Hand-over after visiting a builder of welding cells. They sell from a catalogue, through dealers, to small metal shops that are moving from hand-held laser welding to a robot.

They want a floor-mounted, six-axis fibre laser welding arm, delivered complete with a welding head and wire feed. We expect 300 a year. It is a mid-priced product: cost matters, but a returned arm costs more.

**Work**
- Reach 1,550 mm, payload 12 kg at the tool flange.
- Main axes at least 120°/s; at least 300° of turn about the base.
- Repeat within ±0.1 mm.
- Weave the spot about 3 mm across, to bridge poor gaps.
- If power fails it must stay where it is, even stretched out. After a weekend switched off it must still know its pose.

**Fits**
- Their floor plates have four M16 studs on a 304 mm square.
- Tool flange to ISO 9409-1-50-4-M6, as some buyers change tools.
- Laser up to 3 kW, with a water-cooled QBH fibre. The fibre arrives with its plugs on and must never bend tighter than 120 mm radius.
- Wire spools to EN ISO 544 S 300, up to 20 kg. Keep dust off, but let the operator see how much is left.
- 220 V at the drives, 4.5 kW at most.

**Place**
- Welding shops: dust, spatter, splashes. IP54 for the arm.
- No more than 220 kg complete, as dealers lift it with a small shop crane.
- The glass that shields the optics gets spattered daily. The operator changes it at the station with one hand tool, without disturbing the focus.

Our own shop mills, turns, welds, paints and assembles. Around us are iron and light-metal foundries, forges, gear cutters, sheet-metal shops, plastics and rubber moulders, extruders, printing bureaus, and the usual dealers in drives, bearings and electronics.

The designer's answer:

**What full stretch asks of the joints**

I start with the arm straight out. The shoulder stands 170 mm ahead of the turret axis, the elbow 600 beyond it. The forearm's roll axis passes 200 above the elbow and the wrist is 755 along it. That gives 170 + 600 + √(200² + 755²) = 1,551 mm to the wrist centre, and 128 more to the flange. At a round 750 the wrist would stop at 1,546, 4 mm short.

With estimated weights, the shoulder holds 22 kg at 0.25 m, 20 at 0.65, 13 at 1.15, 3 at 1.4 and the 12 kg load, its centre 100 mm past the flange, at 1.6: about 560 N m. The elbow holds about 220 N m. About the turret axis the inertia is near 85 kg m².

A parallel linkage could move the elbow's drive down to the shoulder. That drive weighs 8 kg, so it would save 8 × 9.81 × 0.6 = 47 N m. The shoulder drive is good for 740 N m, so I don't need the saving, nor a balancer, and I avoid a rod that limits folding. Each motor sits at or near its joint.

The lower arm could straddle the shoulder. I put it on one side, because the reducer's own bearings suffice: when the turret accelerates, at most its peak of 1,225 N m tilts the shoulder reducer, which takes 2,156.

**Six drives with little slack**

Plain gear trains would spoil ±0.1 mm at this reach, so cycloidal reducers serve the three main axes and strain wave units the wrist.

- J1: 2 kW, 35:1 behind a 22/78 spur pair, 124:1 in all. At rest the stretched arm tilts this reducer's bearings with 560 + 70 × 9.81 × 0.17 = 680 N m, and a move at full reach brings about 1,400; they take 1,764, and twice that for a moment, which covers J2's peak of 1,960 in an emergency stop. The pair puts the motor 100 mm off the axis and leaves a 44 mm way up the middle for 16 leads. A motor on the axis would push them outside, through 330° of turn. The price is backlash: 0.16 mm at the teeth is 0.16 / 78 / 35 × 1,551 = 0.09 mm at the wrist.
- J2: 2 kW on the axis, 121:1. The motor gives 7.7 × 121 = 932 N m, the reducer 784. I rate it at 740.
- J3: 750 W, 126:1. The motor gives 302 N m, the reducer 245. I rate it at 240, under a tenth above the estimated 220 needed.
- J4: 200 W, 30/48 spur pair and a hollow 50:1 unit, rated 38 N m. With the wrist bent square it carries the same 27 N m of load as J5. A 100 mm bore ball bearing 55 mm ahead shares the forearm's moment: 490 N m over 55 mm is 8.9 kN, against its 18.3.
- J5: 200 W and 80:1. With the load's centre 100 mm past the flange it needs 12 × 9.81 × 0.228 = 27 N m and has 34.
- J6: 100 W and 50:1, rated 12 N m. That holds 12 kg up to 100 mm off its axis.

For the wrist I weigh motors behind the elbow, with nested shafts and bevel gears, against motors at the wrist. The second way puts 2.1 kg far out, about 26 N m at the shoulder, but saves the shafts and their backlash. So the J5 motor lies across the fork and drives by a toothed belt over 190 mm; the J6 motor stands in the wrist body.

**A fibre that cannot be threaded**

The fibre's plug is 33 mm across. The hollow J4 leaves 20 mm inside its cable tube, enough for the wrist motors' four cables and nothing more. So fibre, water and head leads run outside, laid into five split clamps on elbow, lower arm and turret, with free loops across wrist, elbow and shoulder and a bight on the floor for the turret. The motor harness runs inside the lower arm in a slit conduit. The J6 motor's own leads take the wrist's pitch in a slack coil round the J5 axis.

In the head the fibre enters beside the nozzle. A fixed mirror sends the beam across, and a small galvanometer mirror turns it down. Weaving with that mirror moves a few grams; weaving with the wrist would shake the whole arm. Lenses of 75 and 200 mm focus the beam 21 mm under the nozzle, where the wire meets it. The beam lies 140 mm ahead of the J6 axis. With the wrist pointing down, the fibre's boot then passes 134 mm from that axis, outside the cheeks' front corners, which stay within 114 mm. It would still meet the fork behind, so the controller limits J6 while this head is on.

The protective window lies in a drawer held by one M4 screw, below both lenses.

**When a joint overruns**

At 145°/s the turret carries ½ × 85 × 2.53² = 272 J. There is no room for a buffer that takes all of it. A polyurethane ring takes about 50 J by estimate; then the soft pin under it bends. Its 26 mm neck yields at 345 × 26³/6 / 43 = 24 kN, and the pin is renewed. Shoulder and elbow have buffers struck on their ends. By estimate these take 165 and 61 J, against 160 and 60 from speed alone. The arm's weight can add to that, so both must be made larger.

**Making 300 a year**

The large links are hollow, with rooms that no die could release, and a few hundred a year don't repay welding jigs and stress relief. I have them sand-cast with cores and machine only seats and holes. A few short cast edges on base and elbow would cut hands, so our shop breaks them with a file before painting. The base is cast iron. The turret is ductile iron, since its cast ears take the shoulder's stop blows. The large castings beyond are aluminium A356, as weight there costs torque. The forearm tube, 100 over 86 mm at its waist, sees only 490,000 / 44,500 = 11 N/mm², so it is there for stiffness.

Gears are 42CrMo4, hobbed and induction hardened. The head's blocks are milled from 6061, brackets laser-cut from steel. The spool's dish and cover are vacuum formed in clear PETG. Motors, reducers, belt, seals, optics and plugs are bought.

**Putting it together**

The J1 reducer goes under the turret, the turret on the base, then the shoulder drive and the lower arm. The elbow is built up with both its drives before it is screwed on; forearm, wrist and head follow. The J4 output ring draws out forwards with bearing and seal on it. The fibre is laid in last and lifts out with its plugs on.

**Against the hand-over note**

- Reach: 1,551 mm to the wrist centre, met. The flange gets to 1,679.
- Payload: 12 kg met at every joint by the static sums above, but the elbow has under a tenth to spare. Its sum must be redone with weighed links; motion is to be tested.
- Speed: met. The slowest main axis makes 133°/s. J3's listed 145°/s needs 3,045 rpm from a 3,000 rpm motor, so about 143 is honest.
- Turn: 330°, met.
- Repeatability: to be tested. J1's gear pair is the weak link; its slack and the reducers' own must be summed at the flange before release.
- Weave: met. The nozzle passes a 3.5 mm sweep.
- Power failure: met. The shoulder brake holds 12 × 121 = 1,452 N m, the elbow's 3.2 × 126 = 403; each wrist brake exceeds its joint's rating.
- Pose after a weekend: met by multi-turn encoders with a lithium cell in the base. The cell, which isn't drawn, needs changing in time.
- Studs, tool flange, QBH plug and spool: met to their standard sizes. How axle and bracket bear 20 kg of wire in fast moves has to be worked out.
- Spool cover: clear, so the wire shows, met. Its wire slot is open to some dust and needs a brush or felt lip, which the model lacks; to be tested.
- Laser: the fibre plug is rated for 3 kW; lenses and mirrors still need their makers' rating; how warm the head gets is to be tested.
- Fibre radius: 135 mm at the ends of the ranges by estimate, to be tested with real loops.
- Supply: 220 V met. The motors add up to 5.25 kW, so the controller must be set to cap their total draw at 4.5 kW. That may slow moves of several axes; to be tested.
- IP54: gaskets, O-rings and lip seals are in place; to be tested.
- Mass: specified at 179 kg. My sum by links is nearer 198, so it must be weighed; either is under 220.
- Window: one screw and no optics moved, met.
- Price: not costed.
- Returns: life isn't shown; it has to be worked out for reducers, belt and moving cables.

The stops miss their need and must be cured before release. A full-speed turret crash costs a pin and a check of the shoulder reducer, whose bearings see most of 24 kN × 0.225 m = 5,400 N m. They take 2,156 and carry the whole arm, so the pin's neck must yield within the shock load that the reducer's maker allows; how thin that makes it, and how far it then bends, has to be worked out. The model has neither the thinner neck nor the larger shoulder and elbow buffers yet.

design.py (build123d, millimetres) builds the pieces and their assembly, and ends with product, the parts list, where each made piece names the folder of its shop programs. Its other words: bodies: what moves as one, the first standing still; joins: how the copies of a body hold; joints: a tree, each at 0 in the pose drawn; couples: gears, screws, belts and cables; springs: their two ends; cables: drawn only; order: each copy with the way it comes from, and how far; show: about six seconds of the product at work; stands: false if it is held, hung or bolted down; mounted: what a wall, door or bench holds; carries: the load of its use; yearly: how many are made in a year; spec: the ratings, loads, sizes and flows of such a product; drives: what moves each axis; tools: tool points with their payload; unit: two parts of one bought reducer or screw. Part 1 of 6:

FILE: design.py
"""Six-axis fibre laser welding arm: 1550 mm reach, 12 kg payload.

Each link is drawn about its own joint, with the axes of the product: x across, y rearward, z up.
"""
import functools
import math
from bisect import bisect
from itertools import accumulate
from typing import NamedTuple

from build123d import *


# ---------------------------------------------------------------- machined features
class Holes(NamedTuple):
    """A pattern of holes in a face. kind: through, blind, tap, tap through or ream; "flat" for a flat floor, "jig" if it is reamed right down. sink: a counterbore (d, depth)."""
    face: Plane
    spots: list
    d: float
    depth: float
    kind: str = "through"
    sink: tuple = (0, 0)
    fine: float = 0

    @property
    def pitch(self):
        return self.fine or PITCH[self.d]

    @property
    def drill(self):
        return round(self.d - self.pitch + 0.01, 1) if "tap" in self.kind else round(self.d - (0.2 if self.d <= 13 else 0.5) * ("ream" in self.kind), 1)

    @property
    def drill_depth(self):
        return self.depth + (3 * self.pitch if self.kind == "tap" else {"tap flat": 4, "ream": 1.5, "ream flat": 1.5}.get(self.kind, 0))


class Seat(NamedTuple):
    """Round steps (d, depth, lead-in) in a face, widest first. All that stands up to 'over' above the face goes too."""
    face: Plane
    steps: list
    over: float = 6
    spots: list = [(0, 0)]


class Flat(NamedTuple):
    """A milled face, w by h with corners r, cleared up to 'over' above it."""
    face: Plane
    w: float
    h: float
    r: float
    over: float = 6


def side(out, x=0, y=0, z=0):
    """The face through (x, y, z) that looks along 'out'. Across it lie y and z, x and z, or x and y."""
    normal = {"X": (1, 0, 0), "Y": (0, 1, 0), "Z": (0, 0, 1)}[out[1]]
    return Plane((x, y, z), (0, 1, 0) if out[1] == "X" else (1, 0, 0), Vector(normal) * (1 if out[0] == "+" else -1))


def polar(radius, angle):
    return radius * math.cos(math.radians(angle)), radius * math.sin(math.radians(angle))


def ring(circle, count, start=None):
    """Spots evenly round a circle, half a step off the axes unless 'start' says otherwise."""
    return [polar(circle / 2, (180 / count if start is None else start) + k * 360 / count) for k in range(count)]


def grid(w, h):
    return [(u * w / 2, v * h / 2) for u, v in ((1, 1), (-1, 1), (-1, -1), (1, -1))]


def dowel_slot(face, radius, dowel):
    """A slot that lies along the face's x, for a dowel that only clocks a piloted piece."""
    d, length, pressed = dowel
    depth = length - pressed + 0.5
    return Flat(face.shift_origin(face.from_local_coords((radius, 0))).offset(-depth), d + 2, d + 0.04, d / 2 - 0.1, depth)


def dowel_holes(face, spots, dowel):
    return Holes(face, spots, dowel[0], dowel[2], "ream jig")


def zero_hole(face, spots=((0, 0),), depth=6):
    """For the gauge that goes into both links of a wrist joint at its zero only. At J4 and J6 it stands on two holes in one link, so that it cannot swivel; at J5 its holes lie across the axis."""
    return Holes(face, spots, 4, depth, "ream jig")  # 4 H7


def zero_pin(face, through=0):
    """At the zero of J1, J2 and J3 a plain pin slides through one link into the other."""
    return Holes(face, ONE, 6, through or 12, "ream through" if through else "ream jig")  # 6 H7


PITCH = {3: 0.5, 4: 0.7, 5: 0.8, 6: 1, 8: 1.25, 10: 1.5, 12: 1.75, 16: 2}
CLEAR = {3: 3.4, 4: 4.5, 5: 5.5, 6: 6.6, 8: 9, 10: 11, 16: 18}
CAP_HEAD = {3: (5.5, 2.5), 4: (7, 3), 5: (8.5, 4), 6: (10, 5), 8: (13, 6), 10: (16, 8), 12: (18, 10)}  # ISO 4762: head, key
ONE = [(0, 0)]
STOCK = 3  # machining stock on castings
EDGE_BREAK = 0.4  # on the cut edges of castings that a hand meets
BRUSHED = 0.25  # the edge break of the laser-cut brackets
FIT = 0.03  # a pilot is this much under its seat
POINT = 0.3  # a 118 degree drill point, in diameters
CARRIER_DOWEL, LINK_DOWEL, FLANGE_DOWEL = (8, 20, 12), (5, 12, 7), (6, 12, 7)  # diameter, length, and how far it is pressed in

# ---------------------------------------------------------------- skeleton
SHOULDER_UP, SHOULDER_OUT = 450, 170
LOWER_ARM, ELBOW_UP, FOREARM, WRIST = 600, 200, 755, 128
AT_J1 = Pos(0, 0, 0)
AT_J2 = Pos(0, -SHOULDER_OUT, SHOULDER_UP)
AT_J3 = AT_J2 * Pos(0, 0, LOWER_ARM)
AT_J4 = AT_J3 * Pos(0, 0, ELBOW_UP)
AT_J5 = AT_J4 * Pos(0, -FOREARM, 0)
AT_TOOL = AT_J5 * Pos(0, 0, -WRIST)


# ---------------------------------------------------------------- bought drives
class Motor(NamedTuple):
    """An AC servo motor. Its flange face is z = 0, the shaft points up, the plugs to -y."""
    frame: float
    flange: float
    ends: tuple  # how far stator, brake and encoder reach behind the face
    pilot: tuple
    circle: float
    screw: int
    shaft: tuple
    key: tuple  # width, and how far it stands out
    rotor: float
    plug: float
    cap: float
    end_screw: tuple  # thread and depth in the shaft's end


class Cycloidal(NamedTuple):
    """A two-stage cycloidal reducer. Its output face is z = 0, the input side is up."""
    output: float
    body: float
    flange: tuple  # diameter, from, to
    spigot: float
    length: float
    case_holes: tuple  # circle, count, screw
    output_holes: tuple
    bore: float


class StrainWave(NamedTuple):
    """A strain wave unit with its crossed roller bearing. The flange's back is z = 0, the output is up."""
    flange: tuple  # diameter, thickness
    body: float
    depth: float
    output: tuple  # diameter, height
    case_holes: tuple
    output_holes: tuple
    shaft: tuple  # diameter, bore
    input_end: tuple  # diameter, depth


MOTOR_130 = Motor(130, 13, (128, 166, 208), (110, 5), 145, 8, (22, 55), (6, 2.5), 70, 44, 82, (6, 16))
MOTOR_80 = Motor(80, 9, (92, 130, 167), (70, 3), 90, 6, (19, 35), (6, 2.5), 44, 16, 62, (6, 16))
MOTOR_60 = Motor(60, 7, (62, 94, 118), (50, 3), 70, 5, (14, 30), (5, 2), 30, 11, 37, (5, 12))
MOTOR_40 = Motor(40, 5, (58, 88, 110), (30, 2.5), 46, 4, (8, 25), (3, 1.2), 21, 3, 24, (3, 8))
J1_UNIT = Cycloidal(160, 182, (222, 32, 50), 61, 66, (208, 8, 8), (125, 9, 10), 70)
J2_UNIT = Cycloidal(160, 190, (222, 24, 46), 69, 76, (206, 16, 8), (120, 12, 10), 26)
J3_UNIT = Cycloidal(105, 122, (145, 22, 40), 57, 63, (134, 16, 6), (72, 8, 8), 20)
J4_UNIT = StrainWave((115, 9), 90, 27.5, (76, 21), (102, 12, 4), (57, 12, 4), (35, 29), (42, 33.5))
J5_UNIT = StrainWave((90, 8), 70, 12, (56, 23), (81, 8, 4), (40, 8, 4), (14, 0), (14, 33))
J6_UNIT = StrainWave((79, 9), 63, 4, (42, 33), (71, 8, 4), (27, 6, 5), (18, 8), (18, 3))
J1_GEARS, J4_GEARS = (2, 22, 78), (1.5, 30, 48)  # module, pinion, wheel
BACKLASH, INPUT_GRIP = 0.08, 18
J1_OFFSET, J4_OFFSET = [m * (a + b) / 2 for m, a, b in (J1_GEARS, J4_GEARS)]
J1_STAGE, J2_RATIO, J3_RATIO, J4_STAGE, J5_STAGE, J6_RATIO = 35, 121, 126, 50, 80, 50
# An overrun at full speed and reach brings 272 J to J1, 160 J to J2 and 60 J to J3. Polyurethane of 90 Shore A takes 3.1 J a cm3 or more at 45 % squeeze.
# J1 has no room for so much: its ring takes 50 J, then the pin's soft neck bends at 24 kN, by up to 12 degrees, and the pin is renewed
J1_STOP_SHANK, J1_STOP_NECK, J1_STOP_TIP, J1_BUFFER = (36, 40), (26, 34), 22, (62, 30)  # diameters and lengths
J2_BUFFER, J3_BUFFER, BUFFER_STUD = (35, 60), (25, 40), (8, 16)  # struck on their ends: 165 J within 27 kN, and 61 J within 14 kN
STOP_PLAY = 2  # degrees from the end of a range to its buffer
SQUEEZED = 0.8  # O-rings and gaskets sit at this share of their thickness
O_RINGS = {  # bore and cord
    "J1 case": (178, 2), "J2 case": (186, 2), "J3 case": (118, 2), "J1 carrier": (106, 2), "J2 carrier": (100, 2), "J3 carrier": (50, 2),
    "J1 tube": (50, 2), "J1 motor": (110, 2), "J4 motor": (50, 1.5), "Mirror": (30, 1.5)}
CASE_GROOVE_AT, TUBE_GROOVE_AT, GROOVE_W = 6, 6, 1.35  # from the flange to the groove's middle; its width in cords
CHEEK_GASKET_T, GEAR_GASKET_T, PLATE_GASKET_T = 1, 0.5, 1.5


def o_ring_step(name):
    """The step round a pilot that holds this O-ring under a flange."""
    bore, cord = O_RINGS[name]
    return bore + 2 * GROOVE_W * cord, SQUEEZED * cord, 0


# ---------------------------------------------------------------- base
FOOT_W, FOOT_T, FOOT_CORNER = 408, 25, 44
FOOT = [(u * (FOOT_W / 2 - a), v * (FOOT_W / 2 - b), 40) for u, v in grid(2, 2) for a, b in [(0, FOOT_CORNER), (FOOT_CORNER, 0)][::int(u * v)]]
DRUM_R, DRUM_H, BASE_WALL = 190, 205, 7
PANEL_W, PANEL_R, PANEL_H = 226, 203, 182
BOX_W, BOX_BACK, BOX_H = 256, 266, 138  # connector box
BOX_FRONT, BOX_FLOOR = 170, 10  # its front wall and floor close it off from the open room under the deck
DECK_UNDER, DECK_TOP, DECK_BOSS = 146, 157, 176
RIB_COUNT, RIB_T, RIB_FOOT, RING_RIB_R = 8, 7, 100, 79  # a ring round the carrier's screws, and ribs from it to the drum
J1_SEAT, J1_UNDER, J1_TUBE_PILOT = 160, 140, 54
TUBE_LEAD = (30, 2)  # angle and depth of the lead-in by which the tube's O-ring enters its bore from below
ANCHOR_SQUARE, DOG_PATH, DOG_ZERO = 304, 225, 170
STUD_UP = 50  # the anchor studs go 125 into the floor, but are drawn only above it
PLATE_Y, PLATE_Z, PLATE_SIZE, PLATE_WINDOW = BOX_BACK, 70, (228, 120, 5), (192, 84)
ENTRY_FACE, ENTRY_WINDOW = side("+Y", -18, BOX_FRONT + BASE_WALL, PLATE_Z), (112, 36)  # a size 24B cut-out for the cable entry plate
BASE_SOLE = Flat(side("-Z", 0, 25, 0), 520, 570, 40)
SOLE_RELIEFS = [Flat(side("-Z", x, 25, 3), 52, 570, 25) for x in (-55, 55)]
BASE_UNDER = Seat(side("-Z", z=J1_UNDER), [(150, 0, 0)])
BASE_SEAT = Seat(side("+Z", z=J1_SEAT + 4), [(186, 0, 0), (J1_UNIT.output, 4, 0.5), (J1_TUBE_PILOT, 25, 0.5)])
CARRIER_HOLES = Holes(side("-Z", z=J1_UNDER), ring(*J1_UNIT.output_holes[:2]), CLEAR[10], J1_SEAT - J1_UNDER)
BASE_SLOT = dowel_slot(side("+Z", z=J1_SEAT), J1_UNIT.output_holes[0] / 2, CARRIER_DOWEL)
J1_TUBE_TAPS = Holes(side("-Z", z=J1_UNDER), ring(70, 4), 5, 11, "tap")
ANCHOR_FACES = Seat(side("+Z", z=FOOT_T - 1), [(34, 0, 0)], 16, grid(ANCHOR_SQUARE, ANCHOR_SQUARE))
ANCHOR_HOLES = Holes(ANCHOR_FACES.face, ANCHOR_FACES.spots, CLEAR[16], FOOT_T - 1)
BASE_DOWELS = Holes(side("-Z"), [(-120, 184), (184, -120)], 12, 14, "ream")  # 12 H7
J1_STOP_SEAT = Seat(side("+Z", 0, DOG_PATH, BOX_H + 6), [(J1_BUFFER[0] + 8, 0, 0), (*J1_STOP_SHANK, 0.5)])
BASE_ZERO = zero_pin(side("-Y", 0, 3 - PANEL_R, DOG_ZERO))
PLATE_FACE = Flat(side("+Y", 0, PLATE_Y, PLATE_Z), 280, 170, 25, 8)
PLATE_TAPS = Holes(PLATE_FACE.face, [(u, v) for u in (-105, -4, 105) for v in (-53, 53)], 5, 10, "tap")
NIPPLE_TAP = Holes(side("-X", 2.2 - DRUM_R, 0, 186), ONE, 6, 14, "tap through")
J1_GREASE_TAP = Holes(BASE_UNDER.face, [polar(48, 160)], 6, J1_SEAT - J1_UNDER, "tap through")  # fed from the nipple by a tube
DRAIN_HOLES = Holes(side("+Z", z=DECK_TOP), ring(300, 4, 25), 8.5, DECK_TOP - DECK_UNDER)

# ---------------------------------------------------------------- turret
DISC_R, DISC_UNDER, DISC_TOP, TURRET_WALL = 200, 210, 238, 8
COLUMN_R, COLUMN_TOP, TURRET_DECK = 128, 356, 290
SKIRT = [(DISC_R - 14, DISC_TOP + 2, 10), (COLUMN_R + 1, TURRET_DECK - 4, 24), (COLUMN_R - 1, COLUMN_TOP)]
BARREL_R, POCKET_D, THROAT_FOOT, NECK_BLEND = 119, 204, (-161, 220), 12
J2_OUT, J2_FACE, J2_MOTOR = -132, -86, 12  # along x: output, case seat, motor seat
MOUTH_X, MOUTH_SLANT = 57, 20
FEED_RIB = (30, 28)  # from each shelf to the J1 ring, which is fed through it while it freezes
BOSS_RIB = (18, 14)
DOG_W, DOG_TOP, DOG_FOOT, DOG_IN, DOG_OUT = 46, 284, 150, 211, 239
J2_RANGE, J2_STOP_X, J2_STOP_R, J2_LUG = (-80, 150), -109, 128, (44, 30)  # the lug on the lower arm: along its way, and high
J2_BUFFER_TAPS = [Holes(Plane(AT_J2 * Rot(end + way * STOP_PLAY, 0, 0) * side(out, J2_STOP_X, -way * (J2_LUG[0] / 2 + J2_BUFFER[1]), J2_STOP_R).location), ONE, BUFFER_STUD[0], 19, "tap")
                  for end, way, out in zip(J2_RANGE, (-1, 1), ("-Y", "+Y"))]
EAR = (50, 36, 36)  # the ears that carry those buffers
ZERO_BLOCK_L, J2_ZERO_R = 20, 126  # the eye bolt comes out for J2's pin
ZERO_BLOCK = side("+Z", J2_FACE - STOCK + ZERO_BLOCK_L / 2 + 0.5, -SHOULDER_OUT, SHOULDER_UP + J2_ZERO_R + 7)
TURRET_ZEROS = [zero_pin(side("-Y", 0, -DOG_OUT, DOG_ZERO), DOG_OUT - DOG_IN), zero_pin(side("-X", J2_FACE - STOCK + 0.5, -SHOULDER_OUT, SHOULDER_UP + J2_ZERO_R), ZERO_BLOCK_L)]
SHELF_X, SHELF_Y, SHELF_Z = 184, 30, 250
EYE_X, EYE_TURN = -32, 62
TURRET_UNDER = Seat(side("-Z", z=DISC_UNDER), [(250, 0, 0), (J1_UNIT.body, 12, 0.5)])
TURRET_TOOLING = Holes(side("+Z", z=TURRET_DECK), [polar(168, a) for a in (52, 128)], 8.5, 75)  # through two ribs
J1_CASE_TAPS = Holes(TURRET_UNDER.face, ring(*J1_UNIT.case_holes[:2]), 8, 20, "tap")
TURRET_TOP = Flat(side("+Z", 0, J1_OFFSET + 10, TURRET_DECK), 140, 182, 25)
OUTRIGGER_TAPS = Holes(side("+Z", 0, 180, TURRET_DECK), [(-14, 0), (14, 0)], 6, 13, "tap")  # in a boss behind the J1 motor
GEAR_ROOM_TOP, PINION_ROOM_FLOOR = 276, 223  # that floor lies clear above the land of the case's O-ring
PINION_RELIEF = Holes(side("+Z", 0, J1_OFFSET, PINION_ROOM_FLOOR), ONE, 13, 3.5, "blind flat")  # for the head of the end screw
J1_SEAL_SEAT = Seat(side("-Z", z=GEAR_ROOM_TOP), [(72, 8.3, 0.8), (56, TURRET_DECK + STOCK + 1 - GEAR_ROOM_TOP, 0)], 1)
J1_MOTOR_SEAT = Seat(side("+Z", 0, J1_OFFSET, TURRET_DECK), [o_ring_step("J1 motor"), (MOTOR_130.pilot[0], 6, 0.5)])
J1_MOTOR_TAPS = Holes(J1_MOTOR_SEAT.face, ring(MOTOR_130.circle, 4), 8, 20, "tap")
J1_PORT = Holes(side("+Z", 58, 0, TURRET_DECK + STOCK), ONE, 10, TURRET_DECK + STOCK - GEAR_ROOM_TOP, "tap through", fine=1)  # grease out
WELL_FRONT, HARNESS_BORE, CLIP_SLEEVE = -46, 40, (6.4, 12, 25)
TURRET_CLIP_TAP = Holes(side("+Y", 28, WELL_FRONT, 380), ONE, 6, 12, "tap through")  # for the harness's clip
J2_CASE_SEAT = Seat(side("-X", J2_FACE, -SHOULDER_OUT, SHOULDER_UP), [(226, 0, 0), (J2_UNIT.body, 33, 0.5)])
J2_CASE_TAPS = Holes(J2_CASE_SEAT.face, ring(*J2_UNIT.case_holes[:2]), 8, 21, "tap")
J2_MOTOR_FACE = Flat(side("+X", J2_MOTOR, -SHOULDER_OUT, SHOULDER_UP), 134, 134, 12)
J2_PORTS = Holes(J2_MOTOR_FACE.face.offset(STOCK), ring(166, 2, 70), 10, J2_MOTOR + STOCK, "tap through", fine=1)  # grease in and out
J2_MOTOR_SEAT = Seat(J2_MOTOR_FACE.face, [(MOTOR_130.pilot[0], 6, 0.5), (62, 13.3, 0.8), (50, 20, 0)])
J2_MOTOR_TAPS = Holes(J2_MOTOR_SEAT.face, ring(MOTOR_130.circle, 4), 8, 20, "tap")
EYE_FACE = Seat(side("+Z", EYE_X, -SHOULDER_OUT, SHOULDER_UP + BARREL_R + 1), [(44, 0, 0)])
EYE_TAP = Holes(EYE_FACE.face, ONE, 12, 24, "tap")
SHELF = Flat(side("+Z", SHELF_X + 12, SHELF_Y, SHELF_Z), 56, 76, 10, 20)
SHELF_TAPS = Holes(side("+Z", SHELF_X - 2, SHELF_Y, SHELF_Z), [(0, -17), (0, 17)], 8, 17, "tap")

# ---------------------------------------------------------------- lower arm, from J2
ARM_WALL = 10
ARM_ROWS = [  # height, outer and inner side, front and back, fullness
    (-92, -306, -131, -92, 92, 5), (20, -304, -131, -92, 92, 5), (100, -299, -129, -90, 90, 5), (290, -281, -127, -79, 79, 5),
    (430, -263, -116, -71, 71, 5), (515, -251, -106, -66, 66, 5), (590, -241, -106, -63, 63, 5), (663, -232, -106, -63, 63, 5)]
FOOT_HUB_R, FOOT_HUB_X, FOOT_FLOOR = 94, -181, -160
HEAD_HUB_R, HEAD_HUB_X, HEAD_FLOOR = 66, -143, -138
J3_OUT, J3_FACE, J3_MOTOR = -120, -80, 5
J3_RANGE, J3_STOP_R, J3_LUG_AT, J3_LUG, J3_ZERO_R = (-125, 75), 91, 145, (28, 26), 94
LUG_ROOT = -136
LUGS = [(Plane(frame * side("+X", LUG_ROOT, 0, radius).location), size, tip) for frame, radius, size, tip in (
    (Pos(), J2_STOP_R, J2_LUG, J2_FACE - 6), (Pos(0, 0, LOWER_ARM) * Rot(J3_LUG_AT, 0, 0), J3_STOP_R, J3_LUG, J3_FACE))]
ARM_ZEROS = [zero_pin(Plane(root.location * Pos(0, out, tip - LUG_ROOT))) for (root, _, tip), out in zip(LUGS, (J2_ZERO_R - J2_STOP_R, J3_ZERO_R - J3_STOP_R))]
# The harness's conduit passes the back wall at foot and head. A split flange on a pad grips it at each, clear of the cast edge
ARM_WINDOWS, ARM_WINDOW_D = [side("+Y", -222, 95, 70), side("+Y", -160, 72, 500)], 48
CONDUIT_FLANGE, CONDUIT_COLLAR, EARTH_PAD = (64, 6), (52, 20), 22  # across and high; how much longer the foot's pad is, for the arm's earth screw
CONDUIT_FLANGE_TAPS = [Holes(face, grid(48, 48), 5, 19, "tap through") for face in ARM_WINDOWS]
ARM_EARTH_TAP = Holes(ARM_WINDOWS[0], [((CONDUIT_FLANGE[0] + EARTH_PAD) / 2, 0)], 5, 19, "tap through")
SADDLE_FACES = Seat(side("+Y", -215, 92, 320), [(30, 0, 0)], 6, [(0, 48), (0, -48)])  # for the saddle of fibre and hoses
SADDLE_TAPS = Holes(SADDLE_FACES.face, SADDLE_FACES.spots, 6, 13, "tap")
CLIP_BORE, CLIP_FOOT = 25, 2
ARM_J2_SEAT = Seat(side("+X", J2_OUT + 4), [(226, 0, 0), (J2_UNIT.output, 4, 0.5)])
ARM_J2_FLOOR = Seat(side("-X", FOOT_FLOOR), [(144, 0, 0)])
ARM_J2_HOLES = Holes(ARM_J2_FLOOR.face, ring(*J2_UNIT.output_holes[:2]), CLEAR[10], J2_OUT - FOOT_FLOOR)
ARM_PORTS = [Holes(side("-X", floor + 2, 0, z), ONE, 10, out - floor - 5, "tap through", fine=1) for floor, out, z in ((FOOT_FLOOR, J2_OUT, 0), (HEAD_FLOOR, J3_OUT, LOWER_ARM))]
ARM_RELIEFS, ARM_RECESSES = (88, 38), (98, 44)  # cast round them: toward the reducers, 6 inside the O-rings, and toward the screw heads
ARM_SLOTS = [dowel_slot(side("+X", out, 0, z), unit.output_holes[0] / 2, CARRIER_DOWEL) for out, z, unit in ((J2_OUT, 0, J2_UNIT), (J3_OUT, LOWER_ARM, J3_UNIT))]
ARM_J3_SEAT = Seat(side("+X", J3_OUT + 4, 0, LOWER_ARM), [(154, 0, 0), (J3_UNIT.output, 4, 0.5)], 40)
ARM_J3_FLOOR = Seat(side("-X", HEAD_FLOOR, 0, LOWER_ARM), [(90, 0, 0)])
ARM_J3_HOLES = Holes(ARM_J3_FLOOR.face, ring(*J3_UNIT.output_holes[:2]), CLEAR[8], J3_OUT - HEAD_FLOOR)

# ---------------------------------------------------------------- elbow housing, from J3
ELBOW_WALL, J3_BARREL_R, J4_BARREL_R = 7, 75, 74
ELBOW_ROWS = [  # height, back and front, left and right side, fullness, widest line
    (10, -58, 58, -72, 4, (2.5, 3), 0), (40, -52, 64, -82, 8, (2.5, 3), 0), (70, -38, 68, -97, 24, (2.5, 2.5), 0), (110, -19, 72, -104, 48, (2.5, 2.5), 0),
    (150, -19, 76, -100, 60, (2.5, 2.5), 0), (195, -19, 76, -86, 62, (2.5, 2.5), 0), (250, -19, 76, -66, 56, (2.5, 2.5), 0)]
J4_BACK, J4_SEAT, J4_NOSE = 22, -34, -124  # along y
# A 61820 in the nose, 55 ahead of the reducer's own bearing, shares the forearm's moment with it: 490 N m at J3's peak is 9 kN at most, against 18.3
# Its inner ring is pressed on the output ring, between a shoulder and a snap ring; its outer ring slides, since the reducer locates the forearm
J4_SEAL, J4_BEARING, J4_BEARING_AT = (105, 130, 12), (100, 125, 13), 98
GEAR_COVER_R, GEAR_COVER_W, GEAR_COVER_T = 68, 84, 14
GEAR_ROOM, PINION_ROOM_END = (94, 58), -8  # round the wheel and round the pinion; walled off from the hollow
HOLLOW_WINDOW = side("+Y", -66, -10, 128)  # the hollow's core comes out here
GEAR_COVER_SPOTS = [polar(58, a) for a in (-10, 55, 125, 190)] + [(-33, -96), (33, -96)]
GEAR_COVER_PINS = [polar(58, 90), (0, -96)]
DRIVE_PAD = ELBOW_UP + J4_BARREL_R + 3
J3_CASE_SEAT = Seat(side("-X", J3_FACE), [(149, 0, 0), (J3_UNIT.body, 26, 0.5)], 26)
J3_CASE_TAPS = Holes(J3_CASE_SEAT.face, ring(*J3_UNIT.case_holes[:2]), 6, 15, "tap")
# The ears of the J3 buffers: where they end toward the lower arm, how thick they are there, their draft, and for each its length and how near it comes to the axis
J3_EAR_TIP, J3_EAR_T, J3_EAR_DRAFT, J3_EAR_SIZES = -105, 30, 1, [(105, 25), (39, 58)]
J3_EARS = [(Rot(J3_LUG_AT - end - way * STOP_PLAY, 0, 0) * Pos(J3_EAR_TIP, way * (J3_LUG[0] / 2 + J3_BUFFER[1]), J3_STOP_R), way) for end, way in zip(J3_RANGE, (-1, 1))]
J3_BUFFER_TAPS = [Holes(Plane(ear * Rot(0, 0, -way * J3_EAR_DRAFT) * side(out, J3_BUFFER[0] / 2 + 1).location), ONE, BUFFER_STUD[0], 18, "tap") for (ear, way), out in zip(J3_EARS, ("+Y", "-Y"))]
ELBOW_BLOCK_L = 20
ELBOW_BLOCK = Plane(Rot(J3_LUG_AT, 0, 0) * side("+Z", J3_FACE + 3 + ELBOW_BLOCK_L / 2, 0, J3_ZERO_R + 9).location)  # faces the lower arm's lug at zero
ELBOW_ZEROS = [zero_pin(Plane(Rot(J3_LUG_AT, 0, 0) * side("-X", J3_FACE + 3, 0, J3_ZERO_R).location), ELBOW_BLOCK_L), zero_hole(side("+X", J4_BARREL_R, J4_NOSE, ELBOW_UP), [(20, 0), (80, 0)])]
J3_MOTOR_FACE = Flat(side("+X", J3_MOTOR), 84, 84, 9, 12)
J3_PORTS = Holes(J3_MOTOR_FACE.face.offset(STOCK), ring(104, 2, 0), 10, 12, "tap through", fine=1)  # grease in and out
WEB_HOLES = Holes(side("+Y", y=-24), [(38, -72), (64, -126)], 8.5, 12)  # tooling holes
J3_MOTOR_SEAT = Seat(J3_MOTOR_FACE.face, [(MOTOR_80.pilot[0], 4, 0.5), (47, 11.3, 0.8), (38, 17, 0)])
J3_MOTOR_TAPS = Holes(J3_MOTOR_SEAT.face, ring(MOTOR_80.circle, 4), 6, 14, "tap")
J4_CASE_SEAT = Seat(side("-Y", 0, J4_NOSE, ELBOW_UP), [(156, 0, 0), (J4_SEAL[1], J4_SEAL[2] + 0.3, 0.8), (J4_BEARING[1] + 0.02, 0.5 - J4_NOSE - J4_BEARING_AT, 0.5),  # 125 H7
                                                      (118, J4_SEAT - J4_NOSE, 0), (J4_UNIT.body, J4_SEAT - J4_NOSE + 29, 0)])
J4_CASE_TAPS = Holes(side("-Y", 0, J4_SEAT, ELBOW_UP), ring(*J4_UNIT.case_holes[:2]), 4, 13, "tap")
ELBOW_BACK = Flat(side("+Y", 0, J4_BACK, ELBOW_UP - 8), 220, 204, 25, 12)
GEAR_COVER_TAPS = Holes(side("+Y", 0, J4_BACK, ELBOW_UP), [(x, -z) for x, z in GEAR_COVER_SPOTS], 5, 13, "tap")
GEAR_COVER_DOWELS = Holes(GEAR_COVER_TAPS.face, [(x, -z) for x, z in GEAR_COVER_PINS], 5, 8, "ream")
ELBOW_TOP = Flat(side("+Z", 0, -30, DRIVE_PAD), 70, 130, 25)
DRIVE_PLATE_TAPS = Holes(side("+Z", 0, -18, DRIVE_PAD), grid(26, 44), 5, 9, "tap")
ELBOW_CLIP_TAP = Holes(Plane(J3_EARS[0][0] * Pos(0, -J3_EAR_T, 0) * Rot(0, 0, -J3_EAR_DRAFT) * side("-Y", 64, 0, 2).location), ONE, 6, 12, "tap")  # on the rear ear
ELBOW_PLUG_FACE = Seat(side("-Y", -64, -82, 128), [(24, 0, 0)])
ELBOW_PLUG_TAP = Holes(ELBOW_PLUG_FACE.face, ONE, 10, 26, "tap", fine=1)  # grease in
GREASE_FROM, GREASE_TO = Vector(0, 6, ELBOW_UP - J4_OFFSET), ELBOW_PLUG_FACE.face.offset(-ELBOW_PLUG_TAP.depth).origin
GREASE_FLAT_D, GREASE_FLAT_AT = 14, 28  # a cast recess in the floor of the pinion's room, whose bottom lies square to the drill
GREASE_FLAT = Plane(GREASE_FROM, z_dir=GREASE_FROM - GREASE_TO).offset(-GREASE_FLAT_AT)
GREASE_WAY = Holes(GREASE_FLAT, ONE, 8, round((GREASE_FLAT.origin - GREASE_TO).length), "blind")  # drilled from there through a rib

# ---------------------------------------------------------------- forearm tube, from J4 (its z runs forward), and fork, from J5
RING_FROM, RING_TO, TUBE_FLANGE, TUBE_CIRCLE, TUBE_PILOT, TUBE_BORE = 55, 17 - J4_NOSE, 140, 124, 96, 86
FORK_BACK = 322
TUBE_LENGTH, TUBE_D, TUBE_WALL, TUBE_FLANGE_T = FOREARM - FORK_BACK - RING_TO, 104, 7, 12
CHEEK_R, CHEEK_BACK_H, CHEEK_END = 57, 61, 272
CHEEK_WAIST = (65, 80, 15, 410)  # where it leaves the round, its radius, its rise in degrees, the radius that follows
CHEEK_IN, CHEEK_RELIEF, CHEEK_FLOOR, CHEEK_OUT, COVER_H = 37, 46, 54, 82, 16
GAP_END, FORK_WALL, J5_SEAT = 134, 8, 49
BELT_CENTRES, J5_MOTOR = 190, -60
COVER_SPOTS = [(y, z * up) for y, z in (polar(50, 150), polar(50, 70), (155, 52), (252, 53)) for up in (1, -1)]
CHEEK_FACES = [Flat(side(out, way * CHEEK_OUT, 108, 0), 400, 170, 25) for out, way in (("-X", -1), ("+X", 1))]
CHEEK_SEATS = [Seat(side(out, way * J5_SEAT), [(91, 0, 0), (J5_UNIT.body, 16, 0.5)], 40) for out, way in (("-X", -1), ("+X", 1))]
CHEEK_TAPS = [Holes(seat.face, ring(*J5_UNIT.case_holes[:2]), 4, J5_SEAT - CHEEK_IN, "tap through") for seat in CHEEK_SEATS]
COVER_TAPS = [Holes(side(out, way * CHEEK_OUT), COVER_SPOTS, 4, 11, "tap") for out, way in (("-X", -1), ("+X", 1))]
MOTOR_PLATE_SEAT = Flat(side("-X", J5_MOTOR, BELT_CENTRES + 7, 0), 114, 80, 10.5, 26)
MOTOR_PLATE_SPOTS = [(y, z) for y in (-40, 54) for z in (-28, 28)]
MOTOR_PLATE_TAPS = Holes(side("-X", J5_MOTOR, BELT_CENTRES), MOTOR_PLATE_SPOTS, 5, 13, "tap")
FORK_SEAT = Seat(side("+Y", 0, FORK_BACK), [(150, 0, 0), (TUBE_PILOT, 4, 0.5)])
FORK_TAPS = Holes(FORK_SEAT.face, ring(TUBE_CIRCLE, 8), 6, 15, "tap")
FORK_SLOT = dowel_slot(FORK_SEAT.face, -TUBE_CIRCLE / 2, LINK_DOWEL)
FORK_ZERO = zero_hole(side("-Y", -CHEEK_RELIEF + 1, -CHEEK_R))
WRIST_SOCKET_TAPS = Holes(side("+X", CHEEK_FLOOR, GAP_END - 9), [(0, -16), (0, 16)], 3, 6, "tap")  # in the right cheek
COVER_FOOT = Flat(side("-Z", 108), 400, 170, 25)
COVER_SEAT = 4.4
COVER_HOLES = Holes(side("+Z", z=COVER_SEAT + 1), COVER_SPOTS, CLEAR[4], COVER_SEAT + 1, sink=(8, 1))

# ---------------------------------------------------------------- wrist body, from J5
WRIST_SIDE, HOOD_DEPTH, HOOD_TOP, WRIST_HUB_R, COLLAR_D, COLLAR_FROM, COLLAR_TO = 36, 78, 64, 37, 84, -59, -68
WRIST_FLOOR, ADAPTER_T = -26, 10
WRIST_LEFT = Seat(side("-X", -WRIST_SIDE), [(90, 0, 0), (J5_UNIT.output[0], 2, 0.4)])
WRIST_RIGHT = Seat(side("+X", WRIST_SIDE), [(90, 0, 0), (50, 12, 0.5), (49, WRIST_SIDE - WRIST_FLOOR, 0)])
WRIST_HOLES = Holes(side("+X", WRIST_FLOOR), ring(*J5_UNIT.output_holes[:2]), CLEAR[4], 8)
TRUNNION_TAPS = Holes(WRIST_RIGHT.face, ring(59, 6), 4, 11, "tap through")
WRIST_FOOT = Seat(side("-Z", z=COLLAR_TO), [(96, 0, 0), (62, 4, 0.5)])
WRIST_TAPS = Holes(WRIST_FOOT.face, ring(*J6_UNIT.case_holes[:2]), 4, 9, "tap")
ZERO_PADS = [side("-Y", -WRIST_SIDE + 6, -COLLAR_D / 2, 26), side("+Y", 0, COLLAR_D / 2, 26)]  # for J5, and for J6 behind the hood
WRIST_ZEROS = [*map(zero_hole, ZERO_PADS), zero_hole(side("+Y", 0, COLLAR_D / 2, (COLLAR_FROM + COLLAR_TO) / 2))]

# ---------------------------------------------------------------- turned pieces: outlines of (diameter, z, chamfer)
J1_WHEEL_Z, J1_WHEEL_W, J1_PINION_W, J1_PINION_L, SHAFT_COLLAR = 232, 16, 19, 52.5, 6.5
J4_WHEEL_W, J4_PINION_W, J4_PINION_L, J4_PINION_AT = 14, 18, 35, 5
J1_PINION_D, J1_WHEEL_D = [J1_GEARS[0] * (teeth + 2) for teeth in J1_GEARS[1:]]
J4_PINION_D, J4_WHEEL_D = [J4_GEARS[0] * (teeth + 2) for teeth in J4_GEARS[1:]]
J1_WHEEL = [(62, 0, 0.5), (J1_WHEEL_D, 0, 0.5), (J1_WHEEL_D, J1_WHEEL_W, 0.5), (132, J1_WHEEL_W), (126, 9), (62, 9, 0.5)]
J1_WHEEL_HOLES = Holes(side("+Z", z=9), ring(73, 6), CLEAR[5], 9)
J1_PINION = [(22, 0, 0.5), (36, 0, 0.5), (36, J1_PINION_L - J1_PINION_W), (J1_PINION_D, J1_PINION_L - J1_PINION_W, 0.5), (J1_PINION_D, J1_PINION_L, 0.5), (22, J1_PINION_L, 0.5)]
END_WASHER = [(6.6, 0), (32, 0), (32, 4, 0.5), (6.6, 4)]
J4_WHEEL = [(42, -3, 0.4), (J4_WHEEL_D, -3, 0.5), (J4_WHEEL_D, J4_WHEEL_W, 0.5), (29, J4_WHEEL_W, 0.3), (29, 0), (42, 0)]
J4_WHEEL_HOLES = Holes(side("+Z", z=J4_WHEEL_W), ring(35.5, 6), CLEAR[3], J4_WHEEL_W)
J4_PINION = [(14, 0, 0.5), (30, 0, 0.5), (30, J4_PINION_L - J4_PINION_W), (J4_PINION_D, J4_PINION_L - J4_PINION_W, 0.5), (J4_PINION_D, J4_PINION_L, 0.5), (14, J4_PINION_L, 0.5)]
J4_PINION_TAP = Holes(side("+Y", 0, 15, 8), ONE, 5, 9, "tap through")
J1_TUBE = [(44, -6, 1.5), (84, -6, 0.5), (84, 0, 0.5), (J1_TUBE_PILOT - FIT, 0), (J1_TUBE_PILOT - FIT, 11, 0.5), (50, 11), (50, 154, 1.2), (44, 154, 1)]
J1_TUBE_HOLES = Holes(side("-Z", z=-6), J1_TUBE_TAPS.spots, CLEAR[5], 6)
J1_STOP_TOP, J1_STOP_PRESS = J1_STOP_NECK[1] + J1_BUFFER[1], 0.02  # 36 n6
J1_STOP_PIN = [(0, -J1_STOP_SHANK[1]), (J1_STOP_SHANK[0] + J1_STOP_PRESS, -J1_STOP_SHANK[1], 1.5), (J1_STOP_SHANK[0] + J1_STOP_PRESS, 0), (J1_STOP_NECK[0], 6), J1_STOP_NECK,
               (J1_STOP_TIP, J1_STOP_NECK[1]), (J1_STOP_TIP, J1_STOP_TOP, 1), (0, J1_STOP_TOP)]
J1_STOP_TAP = Holes(side("+Z", z=J1_STOP_TOP), ONE, 8, 14, "tap")  # for the puller
RING_FLOOR, RING_NOSE_D, RING_JOURNAL, RING_SHOULDER = RING_FROM + 10, 96, J4_BEARING[0] + 0.015, J4_BEARING_AT + J4_BEARING[2]  # 100 k5
SNAP_RING, SNAP_GROOVE = (105, 2.5), (98, J4_BEARING_AT - 2.65, 2.65)  # outside and thickness; root, start and width
OUTPUT_RING = [(25, RING_FROM - 1.5, 0.4), (40 - FIT, RING_FROM - 1.5, 0.4), (40 - FIT, RING_FROM), (RING_NOSE_D, RING_FROM, 1.5), (RING_NOSE_D, J4_BEARING_AT - 10), (RING_JOURNAL, J4_BEARING_AT - 6),
               (RING_JOURNAL, RING_SHOULDER), (J4_SEAL[0], RING_SHOULDER, 0.6), (J4_SEAL[0], RING_TO - 14), (TUBE_FLANGE, RING_TO - 14, 1),
               (TUBE_FLANGE, RING_TO, 0.5), (TUBE_PILOT, RING_TO, 0.5), (TUBE_PILOT, RING_TO - 4), (84, RING_TO - 4, 0.5), (84, RING_FLOOR), (25, RING_FLOOR, 0.5)]
RING_HOLES = Holes(side("+Z", z=RING_FLOOR), ring(*J4_UNIT.output_holes[:2]), CLEAR[4], 10)
RING_TUBE_TAPS = Holes(RING_HOLES.face, ring(35, 3, 0), 3, 11.5, "tap through")
RING_TAPS = Holes(side("+Z", z=RING_TO), ring(TUBE_CIRCLE, 8), 6, 14, "tap through")
RING_SLOT = dowel_slot(RING_TAPS.face, -TUBE_CIRCLE / 2, LINK_DOWEL)
RING_ZERO = zero_hole(side("+X", TUBE_FLANGE / 2, 0, RING_TO - 7))
J4_STOP_TAP = Holes(side("-Y", 0, -TUBE_FLANGE / 2, RING_TO - 7), ONE, 6, 12, "tap")  # its screw and sleeve meet the nose of the wire drive plate
STOP_SLEEVE = (6.4, 10, 10)
J4_TUBE = [(20, -94, 0.6), (25 - FIT, -94, 1), (25 - FIT, 0), (44, 0, 0.5), (44, 4, 0.5), (20, 4, 1.5)]
J4_TUBE_HOLES = Holes(side("+Z", z=4), RING_TUBE_TAPS.spots, CLEAR[3], 4)
TUBE_HOLES = [Holes(side(out, z=z), RING_TAPS.spots, CLEAR[6], TUBE_FLANGE_T) for out, z in (("-Z", 0), ("+Z", TUBE_LENGTH))]
TUBE_DOWELS = [dowel_holes(holes.face, [(-TUBE_CIRCLE / 2, 0)], LINK_DOWEL) for holes in TUBE_HOLES]
BEARING_AT, BEARING, BEARING_FLOAT = 50, (30, 42, 7), 0.4  # the J5 reducer locates the wrist, so this inner ring slides
BEARING_SEAT = BEARING[1] - 0.015  # 42 M7 for a 6806: its outer ring is pressed against the shoulder
TRUNNION = [(20, WRIST_SIDE - 4, 1.5), (50 - FIT, WRIST_SIDE - 4, 0.5), (50 - FIT, WRIST_SIDE), (68, WRIST_SIDE, 0.4), (68, WRIST_SIDE + 4, 0.4), (33, WRIST_SIDE + 4), (33, BEARING_AT - BEARING_FLOAT),
            (BEARING[0] - 0.01, BEARING_AT - BEARING_FLOAT), (BEARING[0] - 0.01, 62, 0.6), (20, 62, 1.5)]
CIRCLIP_GROOVE = (28.6, BEARING_AT + BEARING[2] + BEARING_FLOAT, 1.6)  # DIN 471 30 x 1.5
TRUNNION_HOLES = Holes(side("+Z", z=WRIST_SIDE + 4), TRUNNION_TAPS.spots, CLEAR[4], 4)
BEARING_HOUSING = [(38.5, 45, 0.5), (J5_UNIT.body - FIT, 45, 0.5), (J5_UNIT.body - FIT, J5_SEAT), (90, J5_SEAT, 0.5), (90, 60, 0.5), (BEARING_SEAT, 60, 0.6), (BEARING_SEAT, BEARING_AT), (38.5, BEARING_AT)]
BEARING_HOUSING_HOLES = Holes(side("+Z", z=60), CHEEK_TAPS[1].spots, CLEAR[4], 60 - J5_SEAT)
# The J6 motor's leads take J5's turn in a slack coil, between a slit grommet in the trunnion and a clip on the bearing housing
LEAD_PAIR, COIL_R, COIL_TURNS, COIL_OUT = 7, 27.5, 1.5, 86  # the bore that grips both leads; the coil's radius, turns and outer end
COIL_END = (18, 22)  # lead and swing of its bend in to the pitch axis
GROMMET, GROMMET_AT = (TRUNNION[0][0] + 0.4, 10), 50  # outside and length
LEAD_CLIP_W, LEAD_CLIP_T, LEAD_CLIP_HOLE, LEAD_CLIP_REACH, LEAD_CLIP_END = 10, 1.2, 4.4, 11.5, 16.5  # band, hole, and from the leads to the screw and to the legs' end
LEAD_CLIP_UP = LEAD_PAIR / 2 + LEAD_CLIP_T
LEAD_CLIP_TAP = Holes(BEARING_HOUSING_HOLES.face, [(0, -COIL_R - LEAD_CLIP_REACH)], 4, BEARING_HOUSING_HOLES.depth, "tap through")
MOTOR_ADAPTER = [(30, 3, 0.5), (62 - FIT, 3, 0.5), (62 - FIT, 0), (COLLAR_D, 0, 0.6), (COLLAR_D, -ADAPTER_T, 1), (J6_UNIT.body, -ADAPTER_T, 0.4), (J6_UNIT.body, 4.5 - ADAPTER_T), (30, 4.5 - ADAPTER_T, 0.5)]
ADAPTER_HOLES = Holes(side("-Z", z=-ADAPTER_T), WRIST_TAPS.spots, CLEAR[4], ADAPTER_T)
ADAPTER_TAPS = Holes(side("+Z", z=3), ring(MOTOR_40.circle, 4), 4, 8.5, "tap through")
# Tool face to ISO 9409-1-50-4-M6: pilot 63 h8, recess 31.5 H7, four M6 and a 6 H7 pin hole on a 50 circle
FLANGE_PILOT, FLANGE_RECESS, FLANGE_CIRCLE = 63, 31.5, 50
FLANGE = [(0, 6), (FLANGE_RECESS, 6), (FLANGE_RECESS, 0, 0.4), (FLANGE_PILOT - 0.02, 0, 0.3), (FLANGE_PILOT - 0.02, 6), (66, 6, 0.5), (66, 19, 0.5), (42, 19, 0.4), (42, 17), (0, 17)]
FLANGE_SINKS = Seat(side("-Z"), [(9, 11.5, 0)], 0.5, ring(*J6_UNIT.output_holes[:2]))
FLANGE_HOLES = Holes(side("-Z", z=11.5), FLANGE_SINKS.spots, CLEAR[5], 5.5)
FLANGE_TAPS = Holes(side("-Z"), ring(FLANGE_CIRCLE, 4), 6, 11, "tap")
FLANGE_PIN = dowel_holes(side("-Z"), [(FLANGE_CIRCLE / 2, 0)], FLANGE_DOWEL)
FLANGE_ZERO = zero_hole(side("+Y", 0, 33, 12.5), depth=10)

# ---------------------------------------------------------------- plates, belt and board
GEAR_COVER_HOLES = Holes(side("+Z", z=GEAR_COVER_T), GEAR_COVER_TAPS.spots, CLEAR[5], GEAR_COVER_T)
GEAR_COVER_PIN_HOLE = Holes(side("-Z"), GEAR_COVER_PINS[:1], 5.02, 8.5, "ream")
GEAR_COVER_PIN_SLOT = Flat(side("-Z", 0, -GEAR_COVER_PINS[1][1], 8.5), 5.04, 7, 2.4, 8.5)
GEAR_COVER_SEAL = Seat(side("-Z"), [(40, 7.3, 0.8)], 1)
# A gland closes the mouth of the J4 cable tube round the wrist motors' four cables, which twist between it and the fork
GLAND_TAP = Holes(GEAR_COVER_HOLES.face, ONE, 25, GEAR_COVER_T - GEAR_COVER_SEAL.steps[0][1], "tap through", fine=1.5)
GLAND_THREAD, GLAND_ACROSS, GLAND_HEX, GLAND_H, GLAND_BORE, GLAND_INSERT, GLAND_WASHER = 8, 29, 6.5, 27, 17.8, 21.2, (25, 32, 2)
GLAND_SPOTS = ring(10.6, 4)
J4_MOTOR_SEAT = Seat(side("+Z", 0, J4_OFFSET, GEAR_COVER_T), [o_ring_step("J4 motor"), (MOTOR_60.pilot[0], GEAR_COVER_T + 0.5, 0.3)], 1)
J4_MOTOR_TAPS = Holes(J4_MOTOR_SEAT.face, ring(MOTOR_60.circle, 4), 5, 8.5, "tap")
J4_PORT = Holes(GEAR_COVER_HOLES.face, [(0, -36)], 10, GEAR_COVER_T, "tap through", fine=1)  # grease out
PLATE_T = 5
MOTOR_PLATE_TAPPED = Holes(side("+Z", z=PLATE_T), J4_MOTOR_TAPS.spots, 5, PLATE_T, "tap through")
BELT_PITCH, BELT_W, PULLEY_TEETH, PULLEY_HUB, PULLEY_FACE, PULLEY_RIM, PULLEY_X = 5, 9, 24, 7, 10.5, 1.5, -70
SOCKETS, USER_SOCKET, AIR_PORTS, SOCKET_SCREWS = [(-36, 0), (28, 0)], (-82, -24), [(-82, 2), (-82, 26)], grid(32, 83)
SOCKET_LEVERS = 56  # over their pivots, which leaves 8 between the two sockets
ENTRY_ROW, ENTRY_COLUMNS = 11, (-36, 22, -66, -7)  # of the power, encoder, user and earth leads

MOTOR_LEADS = {(k, which): (ENTRY_COLUMNS[which] + (k % 2 - 0.5) * 16, ((k - 1) // 2 - 1) * ENTRY_ROW, d)  # where each power (0) and encoder cable (1) leaves the box, and its size
               for k, sizes in enumerate([(8, 5), (8, 5), (7, 5), (6, 5), (6, 5), (4, 4)], 1) for which, d in enumerate(sizes)}
USER_LEADS = [(ENTRY_COLUMNS[2], row * ENTRY_ROW, 6) for row in (-1, 0, 1)]  # wire drive, gas and air
EARTH_LEAD = (ENTRY_COLUMNS[3], ENTRY_ROW, 3.6)  # for the lower arm
BOARD_AT, BOARD_SIZE, BOARD_SPOTS, BOARD_HOLE, STANDOFF = (73, 0), (42, 76, 1.6), grid(34, 68), 3.2, 10
CELL_PEGS, CELL_PEG = [(9, 23.25), (-3, -23.25)], 2.6  # of an AA cell holder
SOCKET_TAPS = Holes(side("+Z", z=PLATE_SIZE[2]), [(u + a, v + b) for u, v in SOCKETS for a, b in SOCKET_SCREWS], 4, PLATE_SIZE[2], "tap through")
BOARD_TAPS = Holes(SOCKET_TAPS.face, [(BOARD_AT[0] + a, b) for a, b in BOARD_SPOTS], 3, PLATE_SIZE[2], "tap through")
EARTH_TAP = Holes(SOCKET_TAPS.face, [(BOARD_AT[0], 14)], 5, PLATE_SIZE[2], "tap through")
DRIVE_X, DRIVE_Y, DRIVE_SPOTS = 66, 140, grid(56, 70)

# ---------------------------------------------------------------- brackets for the bundle of fibre and hoses
# The fibre comes with its plugs on, so it is laid into split clamps: DIN 3015-1, group 3
BUNDLE_D, CLAMP_HALF, CLAMP_SPOTS, CLAMP_SINK = 25, (50, 30, 18), [(-16.5, 0), (16.5, 0)], (11, 6)
STRAP_W, STRAP_T, STRAP_R, STRAP_CORNER = 50, 5, 6, 4


class Strap(NamedTuple):
    """Flat steel that lies on z = 0 between two ends along y. At an end a wing (angle, length) may be bent up, or down. A clamp stands at each end that 'clamped' names."""
    ends: tuple
    wings: tuple
    clamped: tuple
    spots: list
    screw: int

    def wing(self, k):
        return Pos(0, self.ends[k], 0) * Rot(0, 0, 180 * (1 - k)) * Rot(self.wings[k][0], 0, 0)

    @property
    def holes(self):
        return Holes(side("+Z", z=STRAP_T), self.spots, CLEAR[self.screw] + 0.3, STRAP_T)

    @property
    def taps(self):
        return [Holes(Plane(self.wing(k) * Pos(0, self.wings[k][1] - CLAMP_HALF[1] / 2 - STRAP_CORNER, STRAP_T)), CLAMP_SPOTS, 6, STRAP_T, "tap through") for k in self.clamped]


HOLDER = Strap((-45, 150), ((45, 168), (0, 0)), (0, 1), DRIVE_PLATE_TAPS.spots, 5)
SADDLE = Strap((-74, 74), ((45, 108), (45, 108)), (0, 1), SADDLE_TAPS.spots, 6)  # on the lower arm
OUTRIGGER = Strap((-12, 90), ((0, 0), (-80, 56)), (1,), OUTRIGGER_TAPS.spots, 6)  # on the turret, opposite the stop dog and 60 outside its track

# ---------------------------------------------------------------- spool holder
BRACKET_W, BRACKET_T, BRACKET_FOOT, BRACKET_KNEE, BRACKET_H, BRACKET_LEAN, BRACKET_ARM, BEND_R = 56, 10, 171, 234, 396, 4, 82, 12
SPOOL_UP, CONDUIT_X, GUSSET = 208, 266, (34, 112)
BRACKET_FACE = Plane((BRACKET_KNEE, SHELF_Y, SHELF_Z), (0, 1, 0), (math.cos(math.radians(BRACKET_LEAN)), 0, math.sin(math.radians(BRACKET_LEAN))))
AT_SPOOL = BRACKET_FACE.location * Pos(0, SPOOL_UP, 0)
SHELL_D, SHELL_RIM, DISH_DEPTH, COVER_DEPTH, DISH_T, COVER_T = 324, 346, 24, 108, 2, 1.5
SHELL_SPOTS, AXLE_SPOTS = ring(337, 4), ring(38, 4)
BRACKET_HOLES = [Holes(SHELF_TAPS.face.offset(BRACKET_T), SHELF_TAPS.spots, CLEAR[8], BRACKET_T), Holes(Plane(AT_SPOOL), AXLE_SPOTS, CLEAR[6], BRACKET_T)]
CONDUIT_TAP = Holes(side("+Z", CONDUIT_X, SHELF_Y, SHELF_Z + BRACKET_H), ONE, 10, BRACKET_T, "tap through")
DISH_CORNER, COVER_CORNER = (12, 8), (10, 3)  # radius and draft
DISH_SLEEVE = (6.4, 10, DISH_T)  # the axle's screws clamp through these, not through the plastic
DISH_HOLES = [Holes(side("+Z", z=DISH_T), SHELL_SPOTS, CLEAR[3] + 0.4, DISH_T), Holes(side("+Z", z=DISH_DEPTH + DISH_T), AXLE_SPOTS, 10.5, DISH_T)]
WIRE_OUTLET = Flat(side("-Z", 0, SHELL_D / 2 + 2, 42), 30, 34, 6.5, 43)  # open to the rim, so that the cover comes off past wire and fitting
SPOOL_COVER_HOLES = Holes(side("+Z", z=COVER_T), SHELL_SPOTS, CLEAR[3] + 0.4, COVER_T)
SPOOL_THREAD, HUB_THREAD_FROM, HUB_END, NUT_FROM, NUT_TO = (48, 2), 108, 129, 111, 123
SPOOL_AXLE = [(0, 0), (52, 0, 0.5), (52, 10, 0.5), (16 - 0.1, 10), (16 - 0.1, 92, 0.5), (10, 92), (10, 120, 1), (0, 120)]
DRAG_SPRING = (1.6, 16, 11, 16)  # wire, outside, fitted and free length; the coil is drawn as the tube that it fills
AXLE_TAPS = Holes(side("-Z"), AXLE_SPOTS, 6, 10, "tap through")
SPOOL_SEAT = 50  # for a spool to EN ISO 544 S 300: bore 50.5 to 53, up to 103 wide
SPOOL_HUB = [(16, 10, 0.5), (64, 10, 1), (64, 14, 1), (SPOOL_SEAT, 14), (SPOOL_SEAT, HUB_THREAD_FROM - 3), (48, HUB_THREAD_FROM - 3), (48, HUB_END, 1.5), (30, HUB_END, 1), (30, 94), (16, 94)]
SPOOL_NUT = [(48, NUT_FROM, 1), (68, NUT_FROM, 2), (68, NUT_TO, 2), (48, NUT_TO, 1)]

# ---------------------------------------------------------------- laser head, from the J6 axis, HEAD_DOWN under the tool face
HEAD_DOWN, HEAD_LEFT, TOWER_RIGHT, HEAD_RIGHT = 5, -17, 41, 71
BEAM_Y, HEAD_T = -140, 46  # the fibre's boot swings round outside the cheeks
HEAD_BACK, HEAD_FRONT = BEAM_Y + HEAD_T / 2, BEAM_Y - HEAD_T / 2
TOWER_TOP, HEAD_SHOULDER, MIRROR_Z, HEAD_FOOT, BLOCK_FOOT, BLOCK_RIGHT, FIBRE_X = 8, -43, -95, -128, -157, 27, 56
ADAPTER_R, ADAPTER_TOP, ADAPTER_FOOT, WATER_AT = 39, 3, -30, (HEAD_FRONT + 6, -71)
HEAD_OUTLINE = [(HEAD_LEFT, HEAD_FOOT), (HEAD_RIGHT, HEAD_FOOT), (HEAD_RIGHT, HEAD_SHOULDER), (TOWER_RIGHT, HEAD_SHOULDER), (TOWER_RIGHT, TOWER_TOP), (HEAD_LEFT, TOWER_TOP)]
HEAD_ADAPTER_SEAT = Seat(side("+Z", z=ADAPTER_TOP), [(FLANGE_PILOT, ADAPTER_TOP, 0.5), (30, ADAPTER_TOP - ADAPTER_FOOT + 0.5, 0)], 1)
HEAD_ADAPTER_HOLES = Holes(side("-Z", z=ADAPTER_FOOT), FLANGE_TAPS.spots, CLEAR[6], -ADAPTER_FOOT, sink=(11, 19))
HEAD_ADAPTER_PIN = dowel_slot(side("+Z"), FLANGE_CIRCLE / 2, FLANGE_DOWEL)
HEAD_HOLES = Holes(side("-Y", y=HEAD_FRONT), [(x, z) for x in (16, 31) for z in (-7, -19)], CLEAR[5], HEAD_T, sink=(10, 5.5))
HEAD_ADAPTER_TAPS = Holes(side("-Y", 0, HEAD_BACK, -HEAD_DOWN), HEAD_HOLES.spots, 5, 13, "tap")
HEAD_DOWELS = dowel_holes(HEAD_ADAPTER_TAPS.face, [(23.5, -13), (-10.5, -13)], LINK_DOWEL)
HEAD_PIN_HOLE = Holes(side("+Y", y=HEAD_BACK), [(x, -z) for x, z in HEAD_DOWELS.spots[:1]], LINK_DOWEL[0] + 0.02, 5.5, "ream")
HEAD_PIN_SLOT = dowel_slot(side("+Y", 0, HEAD_BACK, HEAD_DOWELS.spots[1][1]), HEAD_DOWELS.spots[1][0], LINK_DOWEL)
COUPLING_TAP = Holes(side("-X", HEAD_LEFT, HEAD_BACK + 55, (ADAPTER_TOP + ADAPTER_FOOT) / 2), ONE, 6, 12, "tap")  # for the clip of the head's coupling
CAMERA_PORT = Holes(side("+Z", 0, BEAM_Y, TOWER_TOP), ONE, 20, 8, "tap flat", fine=1)
FIBRE_PORT = Holes(side("+Z", FIBRE_X, BEAM_Y, HEAD_SHOULDER), ONE, 20, 14, "tap flat", fine=1)  # a lens ring holds the lens under the collimator tube
FOCUS_PORT = Holes(side("-Z", 0, BEAM_Y, HEAD_FOOT), ONE, 20, 8, "tap flat", fine=1)
BEAM_WAYS = [Holes(CAMERA_PORT.face, ONE, 15, 70), Holes(FOCUS_PORT.face, ONE, 15, 70), Holes(FIBRE_PORT.face, ONE, 15, HEAD_SHOULDER - MIRROR_Z - 1),
             Holes(side("+X", HEAD_RIGHT, BEAM_Y, MIRROR_Z), ONE, 18, HEAD_RIGHT - 1)]
WOBBLE_MIRROR = (24, 17, 2)  # at 45 degrees it covers the whole 15 mm beam way
WOBBLE_PORT = Holes(side("+Y", 0, HEAD_BACK, MIRROR_Z), ONE, 26, HEAD_T / 2 + 10, "blind flat")
WOBBLE_TAPS = Holes(WOBBLE_PORT.face, [(0, -18), (0, 18)], 3, 7, "tap")
# The mirror holder stands on three set screws, which steer the beam on to the wire; three cap screws lock it, and an O-ring closes the gap
MIRROR_BORE, MIRROR_GAP, MIRROR_CIRCLE = 30, 0.5, 39
MIRROR_PORT = Seat(BEAM_WAYS[3].face, [(o_ring_step("Mirror")[0], o_ring_step("Mirror")[1] - MIRROR_GAP, 0), (MIRROR_BORE, 30, 0.3)], 0.5)
MIRROR_TAPS = Holes(MIRROR_PORT.face, ring(MIRROR_CIRCLE, 3, 30), 3, 7, "tap")
WATER_PORTS = [Holes(side(out, x, *WATER_AT), ONE, 5, 7, "tap") for out, x in (("-X", HEAD_LEFT), ("+X", HEAD_RIGHT))]
WATER_WAYS = [Holes(port.face, ONE, 4.2, 44) for port in WATER_PORTS]
DISPLAY_X, DISPLAY_Z, DISPLAY, DISPLAY_CASE, DISPLAY_DOWN = 14.5, -31, (43, 53, 11), (53, 80, 14), 1
DISPLAY_BEVEL = 5
DISPLAY_TAPS = Holes(side("-Y", DISPLAY_X, HEAD_FRONT, DISPLAY_Z), [(u, v) for u in (-21.5, 21.5) for v in (-32, 31)], 3, 6, "tap")
DISPLAY_HOLES = Holes(side("+Z", z=DISPLAY_CASE[2]), DISPLAY_TAPS.spots, CLEAR[3], DISPLAY_CASE[2], sink=(6, 6))
DISPLAY_POCKET = Flat(side("-Z", z=DISPLAY[2] + 0.1), DISPLAY[0] + 0.4, DISPLAY[1] + 0.4, 3.2, DISPLAY[2] + 0.1)
